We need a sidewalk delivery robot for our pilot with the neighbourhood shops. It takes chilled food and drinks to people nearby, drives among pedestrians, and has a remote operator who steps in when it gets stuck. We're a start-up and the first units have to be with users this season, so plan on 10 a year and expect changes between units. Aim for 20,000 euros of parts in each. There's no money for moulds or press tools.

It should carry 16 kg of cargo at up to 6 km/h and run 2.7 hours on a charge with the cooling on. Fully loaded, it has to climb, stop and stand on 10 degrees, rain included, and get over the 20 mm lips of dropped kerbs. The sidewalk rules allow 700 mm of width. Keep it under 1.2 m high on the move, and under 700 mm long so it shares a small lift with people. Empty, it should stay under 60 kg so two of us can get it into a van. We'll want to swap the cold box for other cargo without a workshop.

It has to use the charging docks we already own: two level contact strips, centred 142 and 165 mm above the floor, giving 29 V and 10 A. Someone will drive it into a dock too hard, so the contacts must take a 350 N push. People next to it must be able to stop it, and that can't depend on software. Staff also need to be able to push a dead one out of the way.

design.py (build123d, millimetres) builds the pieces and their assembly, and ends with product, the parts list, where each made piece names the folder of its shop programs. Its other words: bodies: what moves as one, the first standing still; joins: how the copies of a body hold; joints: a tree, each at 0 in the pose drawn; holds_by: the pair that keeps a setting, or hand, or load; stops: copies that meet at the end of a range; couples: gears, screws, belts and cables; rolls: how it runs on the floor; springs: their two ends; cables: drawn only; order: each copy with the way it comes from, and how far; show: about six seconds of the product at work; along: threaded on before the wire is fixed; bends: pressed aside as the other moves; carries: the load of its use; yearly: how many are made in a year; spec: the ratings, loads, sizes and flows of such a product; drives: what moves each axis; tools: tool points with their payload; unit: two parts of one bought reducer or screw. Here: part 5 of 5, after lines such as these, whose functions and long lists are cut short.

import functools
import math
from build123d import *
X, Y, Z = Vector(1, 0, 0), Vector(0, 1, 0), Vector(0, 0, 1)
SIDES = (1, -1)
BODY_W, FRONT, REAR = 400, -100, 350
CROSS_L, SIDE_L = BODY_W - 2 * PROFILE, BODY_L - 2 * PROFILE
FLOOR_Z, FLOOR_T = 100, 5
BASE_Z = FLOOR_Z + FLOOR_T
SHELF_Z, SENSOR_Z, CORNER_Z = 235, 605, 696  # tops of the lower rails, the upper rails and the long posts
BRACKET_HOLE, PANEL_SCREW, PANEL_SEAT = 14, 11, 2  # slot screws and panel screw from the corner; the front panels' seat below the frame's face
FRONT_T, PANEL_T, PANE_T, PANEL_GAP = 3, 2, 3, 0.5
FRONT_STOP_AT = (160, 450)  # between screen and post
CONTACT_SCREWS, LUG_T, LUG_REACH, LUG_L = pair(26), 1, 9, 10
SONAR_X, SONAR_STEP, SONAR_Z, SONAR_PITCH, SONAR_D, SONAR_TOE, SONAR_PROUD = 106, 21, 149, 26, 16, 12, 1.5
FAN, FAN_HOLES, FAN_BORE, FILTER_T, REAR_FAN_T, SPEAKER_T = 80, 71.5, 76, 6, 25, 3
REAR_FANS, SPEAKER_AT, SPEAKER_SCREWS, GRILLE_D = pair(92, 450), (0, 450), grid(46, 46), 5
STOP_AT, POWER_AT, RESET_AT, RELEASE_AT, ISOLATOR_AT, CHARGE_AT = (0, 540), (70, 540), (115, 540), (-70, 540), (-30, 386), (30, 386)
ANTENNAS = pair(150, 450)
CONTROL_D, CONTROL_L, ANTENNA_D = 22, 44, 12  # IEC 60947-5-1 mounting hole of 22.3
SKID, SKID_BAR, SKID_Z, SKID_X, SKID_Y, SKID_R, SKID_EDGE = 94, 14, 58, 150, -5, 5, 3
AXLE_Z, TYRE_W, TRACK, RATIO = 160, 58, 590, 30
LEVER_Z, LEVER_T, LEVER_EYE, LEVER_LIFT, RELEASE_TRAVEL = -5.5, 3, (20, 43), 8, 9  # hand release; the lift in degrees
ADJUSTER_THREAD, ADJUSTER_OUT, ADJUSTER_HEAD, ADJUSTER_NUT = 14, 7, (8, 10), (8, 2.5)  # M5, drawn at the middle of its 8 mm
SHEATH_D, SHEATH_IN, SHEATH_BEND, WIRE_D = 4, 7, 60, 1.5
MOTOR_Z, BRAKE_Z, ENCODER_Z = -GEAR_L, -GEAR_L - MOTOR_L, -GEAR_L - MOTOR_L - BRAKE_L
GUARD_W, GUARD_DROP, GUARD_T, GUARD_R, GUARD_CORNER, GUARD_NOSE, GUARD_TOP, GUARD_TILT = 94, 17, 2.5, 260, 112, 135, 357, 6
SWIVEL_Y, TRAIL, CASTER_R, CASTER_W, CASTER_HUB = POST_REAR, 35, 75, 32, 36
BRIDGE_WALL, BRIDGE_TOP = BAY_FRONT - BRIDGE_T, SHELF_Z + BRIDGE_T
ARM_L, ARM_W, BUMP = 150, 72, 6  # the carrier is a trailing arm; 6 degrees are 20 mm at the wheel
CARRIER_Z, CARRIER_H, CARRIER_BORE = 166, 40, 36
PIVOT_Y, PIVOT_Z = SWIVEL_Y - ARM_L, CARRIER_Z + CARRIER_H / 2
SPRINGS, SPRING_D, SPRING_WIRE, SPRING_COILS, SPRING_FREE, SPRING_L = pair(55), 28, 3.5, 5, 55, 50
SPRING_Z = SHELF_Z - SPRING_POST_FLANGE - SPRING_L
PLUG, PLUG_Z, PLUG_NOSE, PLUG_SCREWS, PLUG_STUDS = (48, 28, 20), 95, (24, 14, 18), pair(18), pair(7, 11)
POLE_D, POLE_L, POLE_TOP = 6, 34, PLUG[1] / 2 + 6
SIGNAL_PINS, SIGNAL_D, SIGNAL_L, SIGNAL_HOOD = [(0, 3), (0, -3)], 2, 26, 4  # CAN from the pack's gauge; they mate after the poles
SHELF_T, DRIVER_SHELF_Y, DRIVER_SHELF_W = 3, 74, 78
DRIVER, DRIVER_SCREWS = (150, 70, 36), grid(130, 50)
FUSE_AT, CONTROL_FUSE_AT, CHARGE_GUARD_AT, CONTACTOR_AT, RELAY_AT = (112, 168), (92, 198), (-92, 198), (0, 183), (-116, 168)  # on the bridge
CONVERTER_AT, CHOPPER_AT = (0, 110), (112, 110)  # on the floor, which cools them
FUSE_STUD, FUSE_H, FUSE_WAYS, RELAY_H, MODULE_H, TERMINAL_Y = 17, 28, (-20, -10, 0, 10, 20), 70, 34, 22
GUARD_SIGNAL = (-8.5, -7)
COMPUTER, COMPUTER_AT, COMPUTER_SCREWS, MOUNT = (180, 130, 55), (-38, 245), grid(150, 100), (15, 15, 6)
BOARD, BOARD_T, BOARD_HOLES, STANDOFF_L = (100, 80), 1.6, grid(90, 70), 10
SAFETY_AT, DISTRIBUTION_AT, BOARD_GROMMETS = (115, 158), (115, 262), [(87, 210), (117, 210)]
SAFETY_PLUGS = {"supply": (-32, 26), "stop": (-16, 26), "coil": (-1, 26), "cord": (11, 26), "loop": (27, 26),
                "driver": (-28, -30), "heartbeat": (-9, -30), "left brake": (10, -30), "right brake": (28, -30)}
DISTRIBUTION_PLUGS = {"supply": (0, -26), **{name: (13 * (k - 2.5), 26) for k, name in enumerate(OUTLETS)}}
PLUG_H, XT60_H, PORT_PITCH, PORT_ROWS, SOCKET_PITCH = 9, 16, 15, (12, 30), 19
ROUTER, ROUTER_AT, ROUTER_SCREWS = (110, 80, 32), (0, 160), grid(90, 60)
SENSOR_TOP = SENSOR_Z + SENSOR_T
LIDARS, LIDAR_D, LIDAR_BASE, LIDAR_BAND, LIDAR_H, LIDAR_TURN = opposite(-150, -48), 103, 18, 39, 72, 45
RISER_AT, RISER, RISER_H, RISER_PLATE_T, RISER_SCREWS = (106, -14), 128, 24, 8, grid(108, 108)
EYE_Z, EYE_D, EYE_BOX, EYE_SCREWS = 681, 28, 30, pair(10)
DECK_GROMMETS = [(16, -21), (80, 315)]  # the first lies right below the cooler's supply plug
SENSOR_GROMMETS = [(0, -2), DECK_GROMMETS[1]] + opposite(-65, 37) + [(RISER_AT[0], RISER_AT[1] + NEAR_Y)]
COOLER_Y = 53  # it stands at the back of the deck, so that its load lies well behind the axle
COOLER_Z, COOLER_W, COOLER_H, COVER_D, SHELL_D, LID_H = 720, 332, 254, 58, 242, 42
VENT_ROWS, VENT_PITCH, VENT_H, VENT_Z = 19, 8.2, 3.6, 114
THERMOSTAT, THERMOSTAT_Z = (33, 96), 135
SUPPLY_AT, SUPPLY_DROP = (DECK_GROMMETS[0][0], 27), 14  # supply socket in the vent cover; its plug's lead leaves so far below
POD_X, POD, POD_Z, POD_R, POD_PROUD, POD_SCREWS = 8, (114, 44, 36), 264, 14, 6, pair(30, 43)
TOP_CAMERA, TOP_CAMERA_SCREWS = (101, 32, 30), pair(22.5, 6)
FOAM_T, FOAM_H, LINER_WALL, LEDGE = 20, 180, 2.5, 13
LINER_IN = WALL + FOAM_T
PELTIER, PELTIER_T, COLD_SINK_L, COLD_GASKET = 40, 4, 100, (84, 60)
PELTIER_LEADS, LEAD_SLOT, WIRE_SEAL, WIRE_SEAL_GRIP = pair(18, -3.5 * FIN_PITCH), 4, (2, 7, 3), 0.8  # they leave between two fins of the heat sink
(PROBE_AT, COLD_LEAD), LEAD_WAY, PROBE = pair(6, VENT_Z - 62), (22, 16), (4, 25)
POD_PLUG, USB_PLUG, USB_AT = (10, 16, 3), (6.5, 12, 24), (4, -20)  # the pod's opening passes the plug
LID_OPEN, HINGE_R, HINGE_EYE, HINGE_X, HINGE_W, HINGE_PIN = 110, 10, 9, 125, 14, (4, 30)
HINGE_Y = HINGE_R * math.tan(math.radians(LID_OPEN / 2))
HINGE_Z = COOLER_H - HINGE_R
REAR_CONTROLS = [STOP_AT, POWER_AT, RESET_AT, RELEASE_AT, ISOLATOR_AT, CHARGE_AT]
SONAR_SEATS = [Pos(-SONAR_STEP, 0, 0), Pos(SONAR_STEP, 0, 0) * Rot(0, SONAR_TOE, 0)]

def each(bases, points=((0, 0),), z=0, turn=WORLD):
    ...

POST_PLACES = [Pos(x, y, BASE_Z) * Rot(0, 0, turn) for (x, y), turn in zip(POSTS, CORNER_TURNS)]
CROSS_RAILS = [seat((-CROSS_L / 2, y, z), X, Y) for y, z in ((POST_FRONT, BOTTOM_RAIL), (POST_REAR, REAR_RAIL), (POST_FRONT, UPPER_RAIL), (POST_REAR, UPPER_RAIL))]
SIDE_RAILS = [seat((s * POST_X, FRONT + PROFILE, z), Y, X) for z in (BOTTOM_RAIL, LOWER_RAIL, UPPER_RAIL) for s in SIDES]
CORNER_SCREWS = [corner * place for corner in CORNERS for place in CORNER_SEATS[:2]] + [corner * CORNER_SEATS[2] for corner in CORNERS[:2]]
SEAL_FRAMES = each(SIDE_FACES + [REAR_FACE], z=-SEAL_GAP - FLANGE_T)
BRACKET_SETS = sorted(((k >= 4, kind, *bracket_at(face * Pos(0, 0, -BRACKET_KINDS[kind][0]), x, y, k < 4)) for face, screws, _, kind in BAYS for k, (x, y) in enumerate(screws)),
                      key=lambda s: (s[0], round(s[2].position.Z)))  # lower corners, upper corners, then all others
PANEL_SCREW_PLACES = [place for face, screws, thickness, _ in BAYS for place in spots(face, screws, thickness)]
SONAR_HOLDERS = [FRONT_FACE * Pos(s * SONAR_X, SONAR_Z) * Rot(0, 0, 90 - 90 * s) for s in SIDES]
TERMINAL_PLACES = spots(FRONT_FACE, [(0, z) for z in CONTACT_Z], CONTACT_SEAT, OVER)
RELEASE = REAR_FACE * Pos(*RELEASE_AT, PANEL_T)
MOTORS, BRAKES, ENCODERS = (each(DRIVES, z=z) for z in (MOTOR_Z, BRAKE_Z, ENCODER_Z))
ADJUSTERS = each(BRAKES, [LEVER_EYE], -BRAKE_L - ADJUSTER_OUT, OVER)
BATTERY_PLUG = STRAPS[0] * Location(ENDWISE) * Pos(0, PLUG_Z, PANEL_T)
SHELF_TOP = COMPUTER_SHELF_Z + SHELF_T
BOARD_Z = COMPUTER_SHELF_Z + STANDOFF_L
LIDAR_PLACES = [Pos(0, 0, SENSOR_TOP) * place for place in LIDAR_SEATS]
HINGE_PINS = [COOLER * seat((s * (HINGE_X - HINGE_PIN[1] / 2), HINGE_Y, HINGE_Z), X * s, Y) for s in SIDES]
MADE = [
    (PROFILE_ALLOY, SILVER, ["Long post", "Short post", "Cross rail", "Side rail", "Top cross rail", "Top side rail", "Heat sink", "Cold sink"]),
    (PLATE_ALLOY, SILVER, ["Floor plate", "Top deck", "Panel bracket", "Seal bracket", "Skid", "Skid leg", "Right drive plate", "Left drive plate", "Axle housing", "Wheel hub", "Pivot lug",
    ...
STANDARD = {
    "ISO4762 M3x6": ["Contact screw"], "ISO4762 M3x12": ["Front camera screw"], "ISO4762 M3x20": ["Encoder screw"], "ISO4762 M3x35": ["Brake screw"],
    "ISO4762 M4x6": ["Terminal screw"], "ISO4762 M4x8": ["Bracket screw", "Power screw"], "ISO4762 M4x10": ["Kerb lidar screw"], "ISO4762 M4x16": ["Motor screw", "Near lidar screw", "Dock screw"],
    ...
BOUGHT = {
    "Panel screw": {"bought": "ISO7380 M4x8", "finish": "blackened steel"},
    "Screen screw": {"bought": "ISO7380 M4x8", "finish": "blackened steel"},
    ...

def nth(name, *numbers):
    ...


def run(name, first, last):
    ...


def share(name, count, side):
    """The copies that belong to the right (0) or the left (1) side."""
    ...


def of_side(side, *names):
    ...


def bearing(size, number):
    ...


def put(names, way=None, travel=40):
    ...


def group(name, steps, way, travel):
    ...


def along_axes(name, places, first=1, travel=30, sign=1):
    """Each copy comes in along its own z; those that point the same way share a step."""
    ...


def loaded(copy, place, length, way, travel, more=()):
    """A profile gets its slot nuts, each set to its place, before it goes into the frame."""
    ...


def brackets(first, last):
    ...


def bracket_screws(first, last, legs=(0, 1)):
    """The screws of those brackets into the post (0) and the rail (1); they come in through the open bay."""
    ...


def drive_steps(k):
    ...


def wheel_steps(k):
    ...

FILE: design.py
CASTER_STEPS = [
    put("Caster carrier-1"), put(bearing(6004, 6), -Z, 50), put(["Swivel outer spacer-1", "Swivel inner spacer-1"], -Z), put(bearing(6004, 5), -Z), put("Bearing retainer-1", -Z), put(run("Retainer screw", 1, 2), -Z),
    put("Kingpin ring-1", -Z), *group("fork", [put("Fork crown-1"), put(run("Fork cheek", 1, 2), -Z)], -Z, 40),
    put("Kingpin-1", -Z, 170), put("Axle washer-3", Z), put("Kingpin nut-1", Z),
    *group("caster wheel", [put("Caster wheel-1"), *(put(part, X * s) for k, s in enumerate(SIDES, 1) for part in (bearing(6001, k), f"Axle bush-{k}"))], -Z, 110),
    put("Caster bolt-1", X, 80), put("Caster nut-1", -X),
    *(put(f"Pivot bush-{k}", X * s) for k, s in enumerate(SIDES, 1)), put("Pivot sleeve-1", X, 85), *(put(f"Pivot lug-{k}", X * s) for k, s in enumerate(SIDES, 1)),
    put("Pivot bolt-1", X, 120), put("Pivot nut-1", -X), put(run("Caster spring", 1, 2), Z), put(run("Spring post", 1, 2), Z, 70),
]
BRIDGE_STEPS = [put("Caster bridge-1"), put(["Main fuse-1", "Control fuse-1", "Charge guard-1", "Stop relay-1", "Contactor-1"] + run("Shelf pillar", 1, 4), Z),
                put(run("Power screw", 1, 10), Z, 80), put(run("Pillar screw", 1, 4) + run("Bump buffer", 1, 2), -Z)]
DOCK_STEPS = [put("Dock block-1"), put(run("Dock contact", 1, 2), -Y), *(put(run(name, 1, count), Y) for name, count in (("Contact screw", 4), ("Ring lug", 2), ("Terminal washer", 2), ("Terminal screw", 2)))]
COMPUTER_STEPS = [put("Computer shelf-1"), put(run("Grommet", 3, 4), Z), put(run("Standoff", 1, 8), -Z),
                  *group("computer on its buffers", [put("Computer-1"), put(run("Computer mount", 1, 4), -Z)], Z, 40), put(run("Computer screw", 1, 4), -Z)]
SENSOR_STEPS = [
    put("Sensor deck-1"), put(["Triple grommet-1", "Camera grommet-1"] + run("Lead grommet", 1, 3), Z), put("Router-1", -Z), put(run("Router screw", 1, 4), Z),
    *(put(of_side(k, "Lidar body", "Lidar window"), Z) for k in range(2)), put(run("Lidar screw", 1, 2), -Z), put("Riser-1", Z),
    *group("near lidar", [put("Riser plate-1"), put("Near lidar-1", Z), put(run("Near lidar screw", 1, 2), -Z)], Z, 40), put(run("Riser screw", 1, 4), -Z, 50),
    *group("camera stand", [put("Camera stand-1"), put("Inertial unit-1", Z, 90), put(run("Inertial unit screw", 1, 2), Z, 100), put(["Front camera-1", "Lens ring-1"], -Y),
                            put(run("Front camera screw", 1, 2), Y)], Z, 40),
    put(run("Stand screw", 1, 2), Z, 100), put(run("Stand nut", 1, 2), -Z), put(run("Pillar", 1, 4) + run("Corner pillar", 1, 2), Z, 100), put(run("Pillar screw", 9, 14), -Z),
]
DECK_STEPS = [put("Top deck-1"), put(run("Deck nut", 1, 4), -Z), put(["Lead grommet-4", "Camera grommet-2"] + run("Deck tape", 1, 4), Z),
              put("Top cross rail-1", -Y), put("Top cross rail-2", Y), put("Top side rail-1", X), put("Top side rail-2", -X), put(run("Ball corner", 1, 4), Z), *along_axes("Corner screw", CORNER_SCREWS[:8])]
COOLER_STEPS = [
    put("Cooler shell-1"), put(run("Clamp insert", 1, 4), -Z), put(["Sink gasket-1"] + run("Wire seal", 3, 4), -Y),
    *group("heat sink", [put("Heat sink-1"), put(run("Wire seal", 1, 2), -Y)], -Y, 40), put(run("Heat sink screw", 1, 2), Y),
    put("Floor foam-1", Z, 220), put("Front foam-1", Y, 30), put("Cold collar-1", Y), put("Cold collar-2", Y), put("Rear foam-1", Z, 200), put(run("Side foam", 1, 2), Z, 200),
    {"put": ["Cooler liner-1"], "path": [[0, 0, 1], [0, 0, 260]]}, put(run("Magnet", 1, 2), Z), put("Cooler probe-1", Y),
    put("Peltier element-1", Y), put("Cold block-1", Y), *group("cold sink", [put("Cold sink-1"), put("Cold gasket-1", -Y)], Y, 40), put(run("Cold sink screw", 1, 2), Y, 65),
    put("Cooler fan-3", Y), put("Fan filter-3", Y), put(run("Cold fan screw", 1, 2), Y, 50), put(run("Cooler fan", 1, 2), -Y), put(run("Cooler fan screw", 1, 4), -Y, 50),
    *group("vent cover", [put("Vent cover-1"), put("Thermostat-1", -Y), put("Supply socket-1", -Y), put("Supply nut-1", Y),
                          *group("top camera", [put("Camera pod-1"), put("Top camera-1", -Y), put(run("Top camera screw", 1, 2), Y), put("Camera plug-1", X)], Z, 30), put(run("Pod screw", 1, 2), Z, 50)], -Y, 70),
    put(run("Cover screw", 1, 2), Y), put(run("Cover screw", 3, 4), -Z),
    *group("lid", [put("Cooler lid-1"), put("Lid foam-1", -Z, 50), put("Lid plate-1", -Z), put("Lid gasket-1", -Z), put(run("Magnet", 3, 4), -Z)], Y, 260),
    *along_axes("Hinge pin", HINGE_PINS, travel=70), put(run("Case clamp", 1, 2), -Z), put(run("Clamp screw", 1, 4), -Z),
]
FRONT_STEPS = [
    put("Upper front panel-1"), put("Stop button-2", -Y, 60), put("Control nut-7", Y, 55), put(run("Window tape", 1, 2) + ["Camera tape-1", "Screen seal-1"], Y), put("Lower front panel-1", -Y), put(run("Shaped window", 1, 2) + ["Camera window-1", "Screen-1"], Y),
    put("Status lamp-1", Y), put(run("Screen screw", 1, 4), -Y),
    *group("front sensors", [put("Camera shelf-1"), put(run("Camera shelf nut", 1, 2), Y, 70), put("Front scanner-1", -Z), put(run("Sensor screw", 1, 2), Z), put("Stereo camera-1", Z), put(run("Sensor screw", 3, 4), -Z, 80)], Y, 40),
    put(run("Camera shelf screw", 1, 2), -Y),
    put(run("Sonar holder", 1, 2), Y), put(run("Front sonar", 1, 2), Y), *along_axes("Corner sonar", [holder * SONAR_SEATS[1] for holder in SONAR_HOLDERS], sign=-1),
]
REAR_STEPS = [
    put("Rear panel-1"), put(run("Rear fan", 1, 2) + ["Speaker-1", "Rear seal-1"], -Y), put(run("Fan filter", 1, 2), Y), put(run("Fan hood", 1, 2) + run("Speaker screw", 1, 4), Y, 50),
    put(run("Rear fan screw", 1, 8) + run("Speaker nut", 1, 4), -Y, 55),
    put(["Stop button-1", "Isolator-1", "Charge socket-1"] + run("Push button", 1, 2) + run("Antenna", 1, 2), Y, 60), put(["Release barrel-1", "Release handle-1"], Y, 60),
    put(run("Control nut", 1, len(REAR_CONTROLS)) + run("Antenna nut", 1, 2), -Y, 55),
]
ORDER = [
    put("Floor plate-1"),
    *loaded("Cross rail-1", CROSS_RAILS[0], CROSS_L, Z, 40, ["Bumper-1"]),
    *(step for k in range(2) for step in loaded(f"Side rail-{k + 1}", SIDE_RAILS[k], SIDE_L, Z, 40)), put(run("Floor screw", 1, 6), -Z),
    *loaded("Long post-1", POST_PLACES[0], CORNER_Z - BASE_Z, Z, 40), *loaded("Short post-1", POST_PLACES[2], SENSOR_Z - BASE_Z, Z, 40), put(nth("Post screw", 1, 3), -Z),
    put(run("Kerb lidar", 1, 2), -Z), put(run("Kerb lidar screw", 1, 4), Z),
    put(run("Skid leg", 1, 4), -Z), put(run("Skid", 1, 2), -Z), put(run("Skid screw", 1, 4), -Z, 60), put(run("Skid pad", 1, 8), -Z),
    put(["Converter-1", "Brake chopper-1"], Z), put(run("Power screw", 11, 14), Z),
    *drive_steps(0), *drive_steps(1),  # each drive plate brings its lower rail and holds it at its height
    *group("bridge", BRIDGE_STEPS, Y, 220), put(run("Bridge washer", 1, 4), Z), put(run("Bridge screw", 1, 4), Z),  # it slides in on those rails
    *loaded("Long post-2", POST_PLACES[1], CORNER_Z - BASE_Z, Y, 40), *loaded("Short post-2", POST_PLACES[3], SENSOR_Z - BASE_Z, Y, 40), put(nth("Post screw", 2, 4), -Z),
    *loaded("Cross rail-2", CROSS_RAILS[1], CROSS_L, Z, 470), put(run("Bridge washer", 5, 6), -Z), put(run("Bridge screw", 5, 6), -Z),
    *brackets(1, 8), *bracket_screws(1, 8), *group("dock", DOCK_STEPS, Z, 40), put(run("Dock washer", 1, 4), Z, 70), put(run("Dock screw", 1, 4), Z, 70),
    *group("caster", CASTER_STEPS, -Z, 150), put(run("Caster screw", 1, 4), Z), *(put(run(name, 1, 2), -Z, 80) for name in ("Rebound washer", "Spring post washer", "Spring post screw")),
    put("Battery tray-1", Z, 470),
    *group("right strap", [put("Battery strap-1"), put("Battery pad-1", -X), put(["Battery plug-1"] + run("Plug pole", 1, 2) + run("Signal pin", 1, 2), X), put(run("Plug screw", 1, 2), -X)], Z, 470), put(run("Strap screw", 1, 2), Z, 150),
    *group("driver", [put("Driver shelf-1"), put(run("Grommet", 1, 2), Z), put("Motor driver-1", Z), put(run("Driver screw", 1, 4), -Z)], Z, 480), put(run("Shelf screw", 1, 4), Z),
    *group("computer", COMPUTER_STEPS, Z, 340), put(run("Pillar screw", 5, 8), Z), put(["Safety board-1", "Distribution board-1"], Z), put(run("Board screw", 1, 8), Z),
    *brackets(9, 16), *bracket_screws(9, 16, legs=[0]),  # the upper rails are laid on their brackets
    *(step for k in range(2) for step in loaded(f"Side rail-{k + 5}", SIDE_RAILS[k + 4], SIDE_L, Z, 120)),
    *loaded("Cross rail-3", CROSS_RAILS[2], CROSS_L, Z, 120, ["Slot cover-1"]), *loaded("Cross rail-4", CROSS_RAILS[3], CROSS_L, Z, 120),
    *bracket_screws(9, 16, legs=[1]), *brackets(17, len(BRACKET_SETS)), *bracket_screws(17, len(BRACKET_SETS)),
    *along_axes("Side seal frame", SEAL_FRAMES[:2]), put("Rear seal frame-1", Y),
    *group("sensor deck", SENSOR_STEPS, Z, 160), put(run("Shelf screw", 5, 10) + run("Post screw", 5, 6) + run("Post collar", 1, 2), Z, 110),
    *group("top deck", DECK_STEPS, Z, 40), put(run("Corner screw", 9, 10) + run("Pillar screw", 15, 20), Z), put(run("Corner cap", 1, 4), Z),
    put("Battery-1", -X, BODY_W),
    {"group": "left strap", "steps": [put("Battery strap-2"), put("Battery pad-2", X)]}, {"put": ["@left strap"], "path": [[0, 0, 5], [-80, 0, 0]]}, put(run("Thumb screw", 5, 6), Z, 20),
    *group("front", FRONT_STEPS, -Y, 90), *group("rear", REAR_STEPS, Y, 60),
    *(step for k, s in enumerate(SIDES, 1) for step in group(f"side {k}", [put(f"Side panel-{k}"), put(f"Side seal-{k}", -X * s)], X * s, 140)), *along_axes("Panel screw", PANEL_SCREW_PLACES),
    {"put": ["Front seal-1"], "in_place": "poured"},
    *wheel_steps(0), *wheel_steps(1),
    *group("cooler", COOLER_STEPS, Z, 40), put(run("Thumb screw", 1, 4), Z), put("Supply plug-1", -Y),
]


def joined(names, to, how):
    return [[name, to, how] for name in ([names] if isinstance(names, str) else names)]


def drive_joins(k):
    housing, shaft, rotor, tyre, guard = of_side(k, "Axle housing", "Wheel shaft", "Motor rotor", "Tyre", "Mudguard")
    return (
        joined(of_side(k, "Shaft seal"), housing, "press") + joined(share("Bearing 6004 inner ring", 2, k), shaft, "press") + joined(share("Rim half", 2, k), tyre, "press")
        + joined(of_side(k, "Gearbox input", "Encoder disc"), rotor, "press")  # each grips the shaft's flat by its own clamp hub or set screw
        + joined(share("Mudguard insert", 2, k), guard, "press")  # knurled and melted in
        + joined(share("Skid pad", 4, k), f"Skid-{k + 1}", "glue") + joined(of_side(k, "Front sonar", "Corner sonar"), f"Sonar holder-{k + 1}", "glue")
    )

JOINS = (
    drive_joins(0) + drive_joins(1) + [[f"Corner cap-{n}", f"Ball corner-{n}", "press"] for n in range(1, 5)]
    + joined(run("Window tape", 1, 2) + ["Camera tape-1", "Screen seal-1", "Front seal-1"], "Upper front panel-1", "glue") + joined(["Window tape-2", "Front seal-1"], "Lower front panel-1", "glue")
    + [[f"{name}-{n}", f"{to}-{n}", "glue"] for name, to in (("Shaped window", "Window tape"), ("Side seal", "Side panel"), ("Battery pad", "Battery strap")) for n in (1, 2)]
    + joined("Camera window-1", "Camera tape-1", "glue") + joined("Status lamp-1", "Shaped window-1", "glue") + joined("Rear seal-1", "Rear panel-1", "glue")
    + joined("Front seal-1", "Cross rail-3", "glue")
    + [[frame, to, "glue"] for k, frame in enumerate(run("Side seal frame", 1, 2) + ["Rear seal frame-1"]) for to in (f"Seal bracket-{2 * k + 1}", f"Seal bracket-{2 * k + 2}")]
    + joined(run("Post collar", 1, 2), "Sensor deck-1", "glue") + joined(run("Deck tape", 1, 4), "Top deck-1", "glue")
    + joined(run("Sonar holder", 1, 2), "Lower front panel-1", "glue")
    + joined(run("Standoff", 1, 8), "Computer shelf-1", "press") + joined(run("Camera shelf nut", 1, 2), "Camera shelf-1", "press") + joined(run("Deck nut", 1, 4), "Top deck-1", "press")
    + joined(run("Grommet", 1, 2), "Driver shelf-1", "snap") + joined(run("Grommet", 3, 4), "Computer shelf-1", "snap")
    + joined(["Triple grommet-1", "Camera grommet-1"] + run("Lead grommet", 1, 3), "Sensor deck-1", "snap") + joined(["Lead grommet-4", "Camera grommet-2"], "Top deck-1", "snap")
    + joined(run("Fork cheek", 1, 2), "Fork crown-1", "weld")  # TIG
    + joined(run("Pivot bush", 1, 2) + run("Bearing 6004 outer ring", 5, 6), "Caster carrier-1", "press") + joined(run("Bearing 6001 outer ring", 1, 2), "Caster wheel-1", "press")
    + joined(run("Clamp insert", 1, 4), "Cooler shell-1", "press")  # knurled and melted in
    + joined(["Cooler liner-1", "Floor foam-1", "Front foam-1", "Rear foam-1"] + run("Side foam", 1, 2), "Cooler shell-1", "glue") + joined(run("Magnet", 1, 2) + ["Cooler probe-1"], "Cooler liner-1", "glue")
    + joined("Camera plug-1", "Top camera-1", "press") + joined("Thermostat-1", "Vent cover-1", "snap") + joined("Supply plug-1", "Supply socket-1", "snap") + joined("Cold gasket-1", "Cold sink-1", "glue")
    + joined(["Sink gasket-1", "Cold collar-1"], "Cooler shell-1", "glue") + joined("Cold collar-2", "Cold collar-1", "glue")
    + joined(run("Wire seal", 1, 2), "Heat sink-1", "press") + joined(run("Wire seal", 3, 4), "Cooler shell-1", "press")
    + joined(["Lid foam-1", "Lid plate-1"] + run("Magnet", 3, 4), "Cooler lid-1", "glue") + joined("Lid gasket-1", "Lid plate-1", "glue")
    + joined(run("Hinge pin", 1, 2), "Cooler lid-1", "press")  # 4.3 across when free, drawn as fitted
)


def wheel_body(k):
    return (of_side(k, "Wheel shaft", "Gearbox output", "Gearbox key", "Hub key", "Circlip", "Inner spacer", "Wheel hub", "Axle washer", "Axle nut", "Tyre", "Wheel disc", "Hub cap", "Hub cap screw")
            + share("Bearing 6004 inner ring", 2, k) + share("Rim half", 2, k) + share("Rim screw", 6, k))


def rotor_body(k):
    return of_side(k, "Motor rotor", "Gearbox input", "Brake disc", "Encoder disc")


def hinge(name, on, at, axis, **words):
    return {"name": name, "type": "hinge", "on": on, "moves": name, "at": list(at), "axis": list(axis), **words}


def lead(d, finish, *points, ends=("frame", "frame"), radius=0):
    """A cable along straight runs, with bends of that radius, or of three and a half diameters, where there is room."""
    points = [Vector(p) for p in points]
    runs = [b - a for a, b in zip(points, points[1:])]
    ways = [v.normalized() for v in runs]
    through = [(points[0], ways[0])]
    for k, corner in enumerate(points[1:-1]):
        room = min(runs[k].length * (0.48 if k else 0.95), runs[k + 1].length * (0.48 if k + 2 < len(runs) else 0.95))
        back = min(room, max((radius or 3.5 * d) * math.tan(math.radians(ways[k].get_angle(ways[k + 1]) / 2)), 3 * d))
        through += [(corner - ways[k] * back, ways[k]), (corner + ways[k + 1] * back, ways[k + 1])]
    through.append((points[-1], ways[-1]))
    bodies = [ends[0]] + ["frame"] * (len(through) - 2) + [ends[1]]
    return {"d": d, "finish": finish, "through": [[body, [round(v, 1) for v in p], [round(v, 3) for v in way]] for body, (p, way) in zip(bodies, through)]}


def drop(x, y, z, height):
    """The last two points of a cable that comes down from a height onto a terminal."""
    return (x, y, height), (x, y, z)


def rise(x, y, z, height):
    return drop(x, y, z, height)[::-1]


def safety(plug, height):
    return drop(*(Vector(SAFETY_AT) + Vector(SAFETY_PLUGS[plug]) + Z * (BOARD_Z + BOARD_T + PLUG_H)), height)


def outlet(plug, height):
    return drop(*(Vector(DISTRIBUTION_AT) + Vector(DISTRIBUTION_PLUGS[plug]) + Z * (BOARD_Z + BOARD_T + PLUG_H)), height)


def port(column, row, height=None, y=100):
    """Into a socket of the computer, along the shelf or down from a height."""
    x, z = COMPUTER_AT[0] + PORT_PITCH * column, SHELF_TOP + MOUNT[1] + PORT_ROWS[row]
    return [(x, PORT_Y - 32, height), (x, PORT_Y - 32, z), (x, PORT_Y, z)] if height else [(x, y, z), (x, PORT_Y, z)]


def socket(column):
    return [(SOCKET_PITCH * column, y, ROUTER_Z) for y in (76, ROUTER_AT[1] - ROUTER[1] / 2 - 8)]


def control(at, aside=0, run=30):
    """From the back of a control in the rear panel."""
    return [(aside - at[0], REAR + PANEL_T - CONTROL_L - y, at[1]) for y in (0, run)]


def front_stop(aside):
    """From the back of the stop button in the front panel."""
    return [(FRONT_STOP_AT[0] + aside, FRONT + PANEL_SEAT - FRONT_T + CONTROL_L + y, FRONT_STOP_AT[1]) for y in (0, 30)]


def terminals(at, offsets, z):
    return [Vector(at) + Vector(x, 0, z) for x in offsets]


def arch(d, finish, start, end, height, *via):
    """A lead up from one terminal and down onto another."""
    return lead(d, finish, *rise(*start, height), *[(x, y, height) for x, y in via], *drop(*end, height))


def cooled(*points):
    """Points whose y is measured from the front of the cooler's shell."""
    return [(x, COOLER_Y + y, z) for x, y, z in points]


def lidar_lead(k):
    """Out of a corner lidar, and in a bow down through its grommet."""
    start = (LIDAR_PLACES[k] * Pos(LIDAR_D / 2 + 6, 0, LIDAR_BASE / 2)).position
    way = Vector(*SENSOR_GROMMETS[k + 2], start.Z) - start
    return start, start + way * 0.16, start + way * 0.42 + Z * 21, *drop(*SENSOR_GROMMETS[k + 2], 555, start.Z + 21)


HANDS = ("right", "left")
RED, DARK, BLUE = "#b01818 rubber", "black rubber", "#2a4a9a rubber"
PORT_Y, ROUTER_Z, ROUTER_BACK = COMPUTER_AT[1] - COMPUTER[1] / 2 - 8, SENSOR_Z - ROUTER[2] / 2, ROUTER_AT[1] + ROUTER[1] / 2 + 8
PLUS, MINUS = ((BATTERY_PLUG * Pos(-x, POLE_TOP, z)).position for x, z in PLUG_STUDS)
FUSE_IN, FUSE_OUT = terminals(FUSE_AT, (FUSE_STUD, -FUSE_STUD), BRIDGE_TOP + FUSE_H)
GUARD_OUT, GUARD_SOCKET, GUARD_DOCK = terminals(CHARGE_GUARD_AT, (FUSE_STUD, 0, -FUSE_STUD), BRIDGE_TOP + FUSE_H)
CONTROL_IN, WAY_10A, WAY_3A, WAY_5A, MINUS_BUS = terminals(CONTROL_FUSE_AT, FUSE_WAYS, BRIDGE_TOP + FUSE_H)
CONTACT_IN, CONTACT_OUT = terminals(CONTACTOR_AT, (11, -11), BRIDGE_TOP + 52)
GUARD_STATUS = Vector(CHARGE_GUARD_AT) + Vector(*GUARD_SIGNAL, BRIDGE_TOP + FUSE_H)
COIL, MIRROR = ([plug, plug - Y * 13] for plug in terminals(Vector(CONTACTOR_AT) - Y * 28, (5, -5), BRIDGE_TOP + 17))
RELAY = dict(zip(("mirror", "torque off", "board", "loop", "reset"), terminals(Vector(RELAY_AT) - Y * 2, (34, 20, 6, -8, -22), BRIDGE_TOP + RELAY_H)))
CONVERTER, CHOPPER = (terminals(Vector(at) + Y * TERMINAL_Y, offsets, BASE_Z + MODULE_H) for at, offsets in ((CONVERTER_AT, (22, 0, -22)), (CHOPPER_AT, (0,))))
DRIVER_Z = SHELF_Z + SHELF_T + 22
DRIVER_BACK = dict(zip(("torque off", "board", "plus", "minus", "chopper", "CAN"), terminals((0, DRIVER_SHELF_Y + DRIVER[1] / 2 + 3.5), (-42, -30, -11, 11, 23, 34), DRIVER_Z)))
DRIVER_END, CROSSING, LANE = DRIVER[0] / 2 + 5, ISOLATOR_AT[1], -45  # leads cross above the battery, and none is in its way out
GAUGE = (BATTERY_PLUG * Pos(0, 0, PLUG[2] + SIGNAL_HOOD)).position
SONAR_PLUGS = [(holder * place * Pos(0, 0, SONAR_PROUD - 20)).position for holder in SONAR_HOLDERS for place in SONAR_SEATS]
DOCK_LUGS = [(place * Pos(LUG_REACH, 0, LUG_L)).position for place in TERMINAL_PLACES]
LEVER_X = BODY_W / 2 + BRAKE_Z + LEVER_Z
LEVER_HEADS = [place.position for place in each(BRAKES, [LEVER_EYE], LEVER_Z - LEVER_T / 2)]
SHEATH_STOPS = [place.position for place in each(ADJUSTERS, z=ADJUSTER_HEAD[1] - SHEATH_IN)]
BOWDEN_WAYS = [[start, (start[0], y, start[2]), (x, stop.Y, stop.Z)]
               for stop, start, x, y in zip(SHEATH_STOPS, (control(RELEASE_AT, aside)[0] for aside in (3, -3)), (-84, 52), (30, -20))]
THERMOSTAT_FOOT = COOLER_Z + THERMOSTAT_Z - THERMOSTAT[1] / 2 + 2

# Rails, and the wire that each fuse protects
#   24 V battery: LiFePO4 25.6 V, 25 Ah, behind the 40 A fuse and the isolator; single cores of 6 mm2. Its gauge gives charge and current to the computer by CAN, through the plug's signal pins.
#   Charge: socket and dock contacts, 10 A, through the guard's diodes and 15 A fuse; single cores of 2.5 mm2; unused contacts are dead. The guard tells the computer which inlet is live.
#   24 V drive: from the contactor to the two-channel driver, 2 x 10 A rated and 2 x 22 A for seconds; 3 x 1.5 mm2 to each motor. The chopper burns what a full or lost battery won't take.
#   Fuse block: 10 A to the converter (2 x 1.5 mm2), 5 A to the computer (2 A, 2 x 0.75 mm2), 3 A to the safety board (2 x 0.5 mm2).
#   24 V control: the safety board feeds the stop relay and the driver's logic, and through the relay's contacts the coil (0.13 A), the precharge (0.55 A at first) and the brakes (0.3 A each).
#   12 V: converter, limited to 15 A, by two cores of 2.5 mm2 to the distribution board's XT60: cooler 4.5 A, router with the three lidars 2.5 A, screen 0.7 A, lamp and fans 0.2 A each.
#   5 V: the computer's sockets feed cameras, scanner, kerb lidars, sonars and inertial unit; the driver feeds Hall sensors and encoders.
# Each motor and encoder goes to its channel of the driver, each brake to its own plug, fuse and transistor on the safety board.
# Stopping
#   Both stop buttons, the release handle and the safety board's watchdog contacts lie in series in both channels of the stop loop.
#   The watchdog opens on a lost heartbeat, on a fault of the driver, and while the charger's plug bridges the socket's third pole to minus.
#   The relay then takes the torque off both motors and drops contactor and brakes at once, with no help from driver or computer; so does a lost supply.
#   Laden, they stop it in 0.8 m from 6 km/h on the level, and in 0.6 m from 4 km/h down 1:12 or from 2 km/h down 10 degrees; the driver keeps to these speeds by its tilt sensor.
#   Standing, it tips forward at 15.4 degrees laden and 18 empty. Laden, it would pitch over at 2.7, 1.85 and 0.94 m/s2 on those three grounds, and the driver brakes with 1.5, 1 and 0.5.
#   The release handle draws both brake levers by two lined Bowden cables, so that a dead robot can be pushed. Of its 9 mm, 6 lift a lever, 1.5 are lost in the sheath and 1.5 are play, set at each adjuster.
# Starting
#   The relay closes only when the reset button is pressed and let go, with the loop shut and the contactor's mirror contact showing that it has opened.
#   The board then charges the driver through 47 ohm, closes the contactor within 1.5 V of the battery (under 40 A), and lifts each brake when its channel holds the wheel.
CABLES = [
    arch(6, RED, PLUS, FUSE_IN, 378, (PLUS.X, 190)),  # battery to the main fuse
    arch(6, DARK, MINUS, MINUS_BUS, 390, (MINUS.X, 176)),  # battery to the minus bus
    lead(3, BLUE, GAUGE, (190, GAUGE.Y, GAUGE.Z), (190, 80, GAUGE.Z), (150, 80, 420), *port(5, 0, y=90)),  # the pack's gauge to the computer, CAN
    lead(6, RED, *rise(*FUSE_OUT, CROSSING), *control(ISOLATOR_AT, 5, 60)[::-1]),  # main fuse to isolator
    lead(6, RED, *control(ISOLATOR_AT, -5, 60), *drop(*CONTACT_IN, CROSSING)),  # isolator to contactor
    arch(6, RED, CONTACT_OUT, DRIVER_BACK["plus"], 316),  # contactor to driver
    arch(6, DARK, MINUS_BUS - Y * 6, DRIVER_BACK["minus"], 326, (112, 144)),  # minus bus to driver
    arch(7, DARK, DRIVER_BACK["chopper"], CHOPPER[0], 286),  # drive rail to the chopper, two cores
    arch(6, RED, CONTACT_IN + Y * 5, CONTROL_IN, 316),  # isolator's side of the contactor to the fuse block
    arch(7, RED, WAY_10A, CONVERTER[0], 304),  # converter, two cores
    lead(5, RED, *rise(*WAY_5A, 338), (106, 152, 338), (70, 120, 338), (7, 120, 338), (7, 138, 380), *port(3, 0, y=138)),  # computer, two cores
    lead(4, RED, *rise(*WAY_3A, 330), *rise(83, 210, 370, 458), *safety("supply", 458)),  # safety board, two cores
    *(lead(4, finish, *rise(*start, height), *rise(x, 213, height, 464), *drop(x + 1, DISTRIBUTION_AT[1] + DISTRIBUTION_PLUGS["supply"][1], BOARD_Z + BOARD_T + XT60_H, 464))
      for finish, start, height, x in ((DARK, CONVERTER[1], 354, 120), (RED, CONVERTER[2], 361, 113))),  # 12 V minus and plus
    lead(3, BLUE, *COIL, (5, 142, 280), (24, 160, 340), (40, 180, 368), *rise(114, 206, 368, 452), *safety("coil", 452)),  # contactor coil
    lead(3, BLUE, *MIRROR, (-5, 142, 300), (-40, 150, 330), *drop(*RELAY["mirror"], 330)),  # the contactor's mirror contact to the relay's feedback loop
    lead(3, BLUE, *control(RESET_AT), *drop(*RELAY["reset"], RESET_AT[1])),  # reset button
    lead(4, BLUE, *control(STOP_AT, -5), *drop(*RELAY["loop"], STOP_AT[1])),  # stop loop: relay to stop button, two channels
    lead(4, BLUE, *control(STOP_AT, 5), *control(RELEASE_AT, -7.5)[::-1]),  # on to the release handle's contacts
    lead(4, BLUE, *control(RELEASE_AT, 7.5), (165, 150, RELEASE_AT[1]), *front_stop(5)[::-1]),  # on to the front stop button
    lead(4, BLUE, *front_stop(-5), *safety("loop", 500)),  # and on to the watchdog's contacts
    lead(4, BLUE, *rise(*RELAY["board"], 374), (-40, 200, 374), *rise(90, 213, 374, 482), *safety("stop", 482)),  # the relay's supply, and its contacts for coil and brakes
    arch(4, BLUE, RELAY["torque off"], DRIVER_BACK["torque off"], 326),  # two more contacts to the driver's safe torque off
    lead(5, BLUE, *rise(*DRIVER_BACK["board"], 300), (-10, 90, 350), *rise(87, 90, 350, 448), *safety("driver", 448)),  # the driver's logic supply, precharge and brake outputs
    *(lead(SHEATH_D, DARK, *way, stop, radius=SHEATH_BEND) for way, stop in zip(BOWDEN_WAYS, SHEATH_STOPS)),  # sheaths of the two Bowden cables
    *(lead(WIRE_D, "stainless steel", *way, head, ends=("brake release", f"{hand} brake lever"), radius=SHEATH_BEND) for way, head, hand in zip(BOWDEN_WAYS, LEVER_HEADS, HANDS)),  # and their wires
    lead(3, BLUE, *control(POWER_AT), *port(-4, 1, 510)),  # power button
    lead(3, BLUE, *port(5, 1, y=148)[::-1], (66, 144, 455), *safety("heartbeat", 455)),  # watchdog heartbeat
    lead(3, BLUE, *rise(*DRIVER_BACK["CAN"], 274), (34, 80, 300), (22, 80, 390), *port(4, 0, y=80)),  # CAN to the driver
    lead(4, RED, *control(CHARGE_AT, -5, 50), *drop(*GUARD_SOCKET, CROSSING)),  # charging socket plus
    lead(4, DARK, *control(CHARGE_AT, 5, 98), (-25, 210, 334), *drop(*(MINUS_BUS + Y * 6), 334)),  # charging socket minus
    lead(3, BLUE, *control(CHARGE_AT, 0, 20), (-20, 278, 393), (-18, 240, 393), *rise(29.5, 152, 393, 474), *safety("cord", 474)),  # the socket's inhibit pole
    lead(4, RED, DOCK_LUGS[1], DOCK_LUGS[1] + Y * 24, (66, LANE, 185), (66, LANE, 382), (-100, 140, 382), *drop(*GUARD_DOCK, 382)),  # dock plus
    lead(4, DARK, DOCK_LUGS[0], DOCK_LUGS[0] + Y * 22, (73, LANE, 165), (73, LANE, 312), (146, 140, 312), (146, 186, 312), *drop(*(MINUS_BUS + X * 4), 312)),  # dock minus
    arch(6, RED, GUARD_OUT, FUSE_OUT + X * 6, 296, (-40, 148), (60, 140)),  # charge guard to the main fuse
    lead(3, BLUE, *rise(*GUARD_STATUS, 322), (-103, 148, 342), *port(-5, 0, y=150)),  # the guard's status to the computer
    *(lead(7, DARK, *rise(s * 77, -5, 197, 220), *rise(s * 131.5, 77.3, 220, 290), *drop(s * DRIVER_END, 89, DRIVER_Z + 2, 290)) for s in SIDES),  # motors
    *(lead(4, BLUE, *rise(s * 86, 5, 197, 211), (s * 134, 30, 211), *rise(s * 133.5, 70.5, 211, 280), *drop(s * DRIVER_END, 59, DRIVER_Z + 2, 280)) for s in SIDES),  # Hall sensors
    *(lead(3, BLUE, *rise(s * 24, 0, 185, 227), (s * 64, 4, 227), (s * 80, 72, 227), *rise(s * 126.5, 72.5, 227, 274), *drop(s * DRIVER_END, 74, DRIVER_Z + 2, 274)) for s in SIDES),  # encoders
    *(lead(3, BLUE, *rise(s * 41, 0, 193, 216), (s * 41, -30 + 3 * s, 216), *rise(136 + 6 * s, -30 + 3 * s, 216, 464), *safety(f"{hand} brake", 464)) for s, hand in zip(SIDES, HANDS)),  # brakes
    *(lead(3, DARK, plug, (plug.X, LANE, SONAR_Z), (plug.X, LANE, 420), *port(column, 0)) for plug, column in zip(SONAR_PLUGS, (1, 2, -2, -3))),  # sonars
    *(lead(3.5, DARK, *rise(s * SKID_X, SKID_Y, FLOOR_Z + 8, 121), (s * SKID_X, LANE, 121), (s * SKID_X, LANE, 420), *port(*at)) for s, at in zip(SIDES, ((3, 1), (-4, 0)))),  # kerb lidars
    lead(4, DARK, (-31, -64, 247), (-66, -64, 247), (-66, -40, 276), (-38, -40, 410), *port(0, 0)),  # front scanner
    lead(4, DARK, (-70, -54, 305), (-70, -24, 305), (-58, -10, 420), *port(-1, 0)),  # stereo camera
    lead(5, DARK, (-68, -68, 404), (-68, -35, 404), *port(-2, 1)),  # screen, video
    lead(4, RED, (-50, -68, 404), (-50, -35, 404), (-20, 100, 490), *outlet("screen", 490)),  # screen, supply
    lead(3, RED, (60, -84, 549), (60, -50, 549), *outlet("lamp", 498)),  # status lamp
    *(lead(3, RED, *rise(s * REAR_FANS[0][0], REAR - 12, REAR_FANS[0][1] + FAN / 2, 505), *outlet(f"{hand} fan", 505)) for s, hand in zip(SIDES, HANDS)),  # fans
    lead(3, DARK, *rise(0, REAR - 21, SPEAKER_AT[1] + 16, 495), *port(-3, 1, 495)),  # speaker
    *(lead(3, DARK, (x, REAR - 12, z), (x, 316, z), (x, 316, 560), (s * 35, 240, ROUTER_Z), (s * 35, ROUTER_BACK, ROUTER_Z)) for s, (x, z) in zip(SIDES, ANTENNAS)),  # antennas
    lead(4, RED, (0, ROUTER_BACK, ROUTER_Z), (0, 245, ROUTER_Z), (0, 255, 518), *outlet("router", 518)),  # router supply
    lead(5, BLUE, *socket(-1)[::-1], *port(1, 1, 520)),  # Ethernet to the computer
    lead(5, DARK, *lidar_lead(0), (-65, -10, 555), (-38, -10, 572), *socket(-2)),  # front lidar
    lead(5, DARK, *lidar_lead(1), (80, 70, 555), *socket(2)),  # rear lidar
    lead(5, DARK, *drop(*SENSOR_GROMMETS[4], 570, SENSOR_TOP + RISER_H - 2), *socket(1)),  # near lidar
    lead(4, DARK, (0, -42, EYE_Z), (0, -24, EYE_Z), *drop(-3, -5, 540, 655), *port(-1, 1, 500)),  # front camera
    lead(3, DARK, (0, -44, 633), *drop(3, -5, 530, 633), *port(0, 1, 508)),  # inertial unit
    lead(6, DARK, *cooled((POD_X + TOP_CAMERA[0] / 2 + USB_PLUG[2], -44, 988), (110, -44, 988), (170, -30, 988), (183, 62, 950), (180, 162, 890), (172, 248, 795), (130, 262, 758)),
         *drop(*DECK_GROMMETS[1], 580, 758), *port(2, 1, 530)),  # top camera
    lead(5, DARK, *drop(*DECK_GROMMETS[0], 675, COOLER_Z + SUPPLY_AT[1] - SUPPLY_DROP), *drop(0, 1, 560, 640), *outlet("cooler", 528)),  # cooler supply, from its plug
    *(lead(2, finish, *cooled((s * 2, -49, THERMOSTAT_FOOT), (s * 2, -49, 765), *[(SUPPLY_AT[0] + s * 3, y, COOLER_Z + SUPPLY_AT[1]) for y in (-22, 16 - COVER_D)]))
      for s, finish in zip(SIDES, (RED, DARK))),  # supply socket to thermostat
    *(lead(2, finish, *cooled(*rise(s * 12, -44, THERMOSTAT_FOOT, COOLER_Z + VENT_Z + z), (x, -28, COOLER_Z + VENT_Z + z), *drop(x, PELTIER_T / 2, COOLER_Z + VENT_Z - PELTIER / 2, COOLER_Z + VENT_Z + z)))
      for s, (x, z), finish in zip(SIDES, PELTIER_LEADS, (RED, DARK))),  # Peltier element
    *(lead(2, RED, *cooled((s * 14.5, -37, 860), (s * 35, -37, 860))) for s in SIDES),  # the heat sink's fans
    lead(2, RED, *cooled(*rise(COLD_LEAD[0], -37, THERMOSTAT_FOOT, COOLER_Z + COLD_LEAD[1]), *drop(COLD_LEAD[0], 63, COOLER_Z + VENT_Z - FAN / 2, COOLER_Z + COLD_LEAD[1]))),  # the cold sink's fan
    lead(2, BLUE, *cooled(*rise(PROBE_AT[0], -37, THERMOSTAT_FOOT, COOLER_Z + PROBE_AT[1]), (PROBE_AT[0], LINER_IN + LINER_WALL - 6, COOLER_Z + PROBE_AT[1]))),  # the thermostat's probe in the cold space
]

product = {
    "name": "Sidewalk delivery robot",
    "yearly": 10,
    "pieces": {
        **{name: {"folder": name.lower().replace(" ", "_"), "material": material, "finish": finish} for material, finish, names in MADE for name in names},
        **{name: {"bought": size} for size, names in STANDARD.items() for name in names},
        **BOUGHT,
    },
    "bodies": {
        "frame": ["Floor plate-1"],
        **{f"{hand} wheel": wheel_body(k) for k, hand in enumerate(HANDS)},
        **{f"{hand} rotor": rotor_body(k) for k, hand in enumerate(HANDS)},
        **{f"{hand} brake lever": of_side(k, "Brake lever") for k, hand in enumerate(HANDS)},
        "brake release": ["Release handle-1"],
        "caster carrier": ["Caster carrier-1", "Bearing retainer-1", "Swivel outer spacer-1"] + run("Pivot bush", 1, 2) + run("Retainer screw", 1, 2) + run("Bearing 6004 outer ring", 5, 6),
        "caster swivel": ["Fork crown-1", "Fork cheek-1", "Fork cheek-2", "Kingpin-1", "Kingpin ring-1", "Swivel inner spacer-1", "Axle washer-3", "Kingpin nut-1", "Caster bolt-1", "Caster nut-1"]
        + run("Bearing 6004 inner ring", 5, 6) + run("Bearing 6001 inner ring", 1, 2) + run("Axle bush", 1, 2),
        "caster wheel": ["Caster wheel-1"] + run("Bearing 6001 outer ring", 1, 2),
        "lid": ["Cooler lid-1", "Lid foam-1", "Lid plate-1", "Lid gasket-1"] + run("Magnet", 3, 4) + run("Hinge pin", 1, 2),
    },
    "joins": JOINS,
    "joints": [
        *(hinge(f"{hand} wheel", "frame", (s * TRACK / 2, 0, AXLE_Z), X) for hand, s in zip(HANDS, SIDES)),
        *(hinge(f"{hand} rotor", "frame", (s * BODY_W / 4, 0, AXLE_Z), X) for hand, s in zip(HANDS, SIDES)),
        *(hinge(f"{hand} brake lever", "frame", (s * LEVER_X, 0, AXLE_Z), Y * -s, range=[0, LEVER_LIFT]) for hand, s in zip(HANDS, SIDES)),
        {"name": "brake release", "type": "slide", "on": "frame", "moves": "brake release", "at": list(RELEASE.position), "axis": [0, 1, 0], "range": [0, RELEASE_TRAVEL],
         "holds_by": ["Release handle-1", "Release barrel-1"]},
        {"name": "caster spring", "type": "hinge", "on": "frame", "moves": "caster carrier", "at": [0, PIVOT_Y, PIVOT_Z], "axis": [1, 0, 0], "range": [0, BUMP]},
        hinge("caster swivel", "caster carrier", (0, SWIVEL_Y, CARRIER_Z), Z),
        hinge("caster wheel", "caster swivel", (0, SWIVEL_Y + TRAIL, CASTER_R), X),
        hinge("lid", "frame", (0, COOLER_Y + HINGE_Y, COOLER_Z + HINGE_Z), X, range=[0, LID_OPEN], holds_by="hand"),  # magnets hold it shut, and its weight holds it open on a slope of 10 degrees
    ],
    "stops": [
        {"joint": "caster spring", "at": 0, "between": ["Caster carrier-1", "Rebound washer-1"]},
        {"joint": "caster spring", "at": BUMP, "between": ["Caster carrier-1", "Bump buffer-1"]},
        *({"joint": "brake release", "at": at, "between": ["Release handle-1", "Release barrel-1"]} for at in (0, RELEASE_TRAVEL)),
        {"joint": "lid", "at": 0, "between": ["Cooler lid-1", "Cooler liner-1"]},
        {"joint": "lid", "at": LID_OPEN, "between": ["Cooler lid-1", "Vent cover-1"]},
    ],
    "couples": [
        *({"follows": f"{hand} rotor", "drive": f"{hand} wheel", "ratio": RATIO, "between": of_side(k, "Gearbox input", "Gearbox output"), "unit": True} for k, hand in enumerate(HANDS)),
        *({"follows": f"{hand} brake lever", "drive": "brake release", "ratio": LEVER_LIFT / RELEASE_TRAVEL, "cable": True} for hand in HANDS),
    ],
    # 0.64 N m x 30 x 0.9 at the wheel, where a full load asks 13 N m to speed up on 10 degrees; the peak is the gearbox's; 100 rpm is 6 km/h
    "drives": [{"joint": f"{hand} wheel", "by": of_side(k, "Motor stator", "Motor rotor"), "rated": 17, "peak": 40, "speed": 600, "brake": True} for k, hand in enumerate(HANDS)],
    "bends": [["Lid gasket-1", "Cooler liner-1"]],
    "springs": [{"copy": f"Caster spring-{n}", "from": ["caster carrier", [x, SWIVEL_Y, SPRING_Z]], "to": ["frame", [x, SWIVEL_Y, SPRING_Z + SPRING_L]]} for n, (x, _) in enumerate(SPRINGS, 1)],
    "rolls": {"along": [0, -1, 0], "wheels": [["right wheel", "Tyre-1"], ["left wheel", "Tyre-2"], ["caster wheel", "Caster wheel-1"]]},
    "tools": [{"on": "Cooler liner-1", "at": [0, COOLER_Y + SHELL_D / 2, COOLER_Z + LINER_IN + LINER_WALL], "payload_kg": 16}],
    "carries": [{"on": ["Cooler liner-1"], "newtons": 160}],
    "cables": CABLES,
    "order": ORDER,
    "show": [
        {"move": {"roll": 700}, "seconds": 2},
        {"move": {"lid": LID_OPEN}, "seconds": 1.2},
        {"move": {"lid": 0}, "seconds": 1},
        {"move": {"caster swivel": 180, "caster spring": 2.5}, "seconds": 0.8},
        {"move": {"roll": 0, "caster spring": 0}, "seconds": 2},
    ],
    "spec": {"size": [TRACK + GUARD_W, None, 1006], "grams": 45000, "volts": 25.6, "watts": 210, "run_hours": 2.7, "hot": {"Peltier element-1": 55},
             "loads": [{"on": "Dock contact-2", "newtons": 350, "way": [0, 1, 0]}]},  # driven into the dock until the tyres slip
}
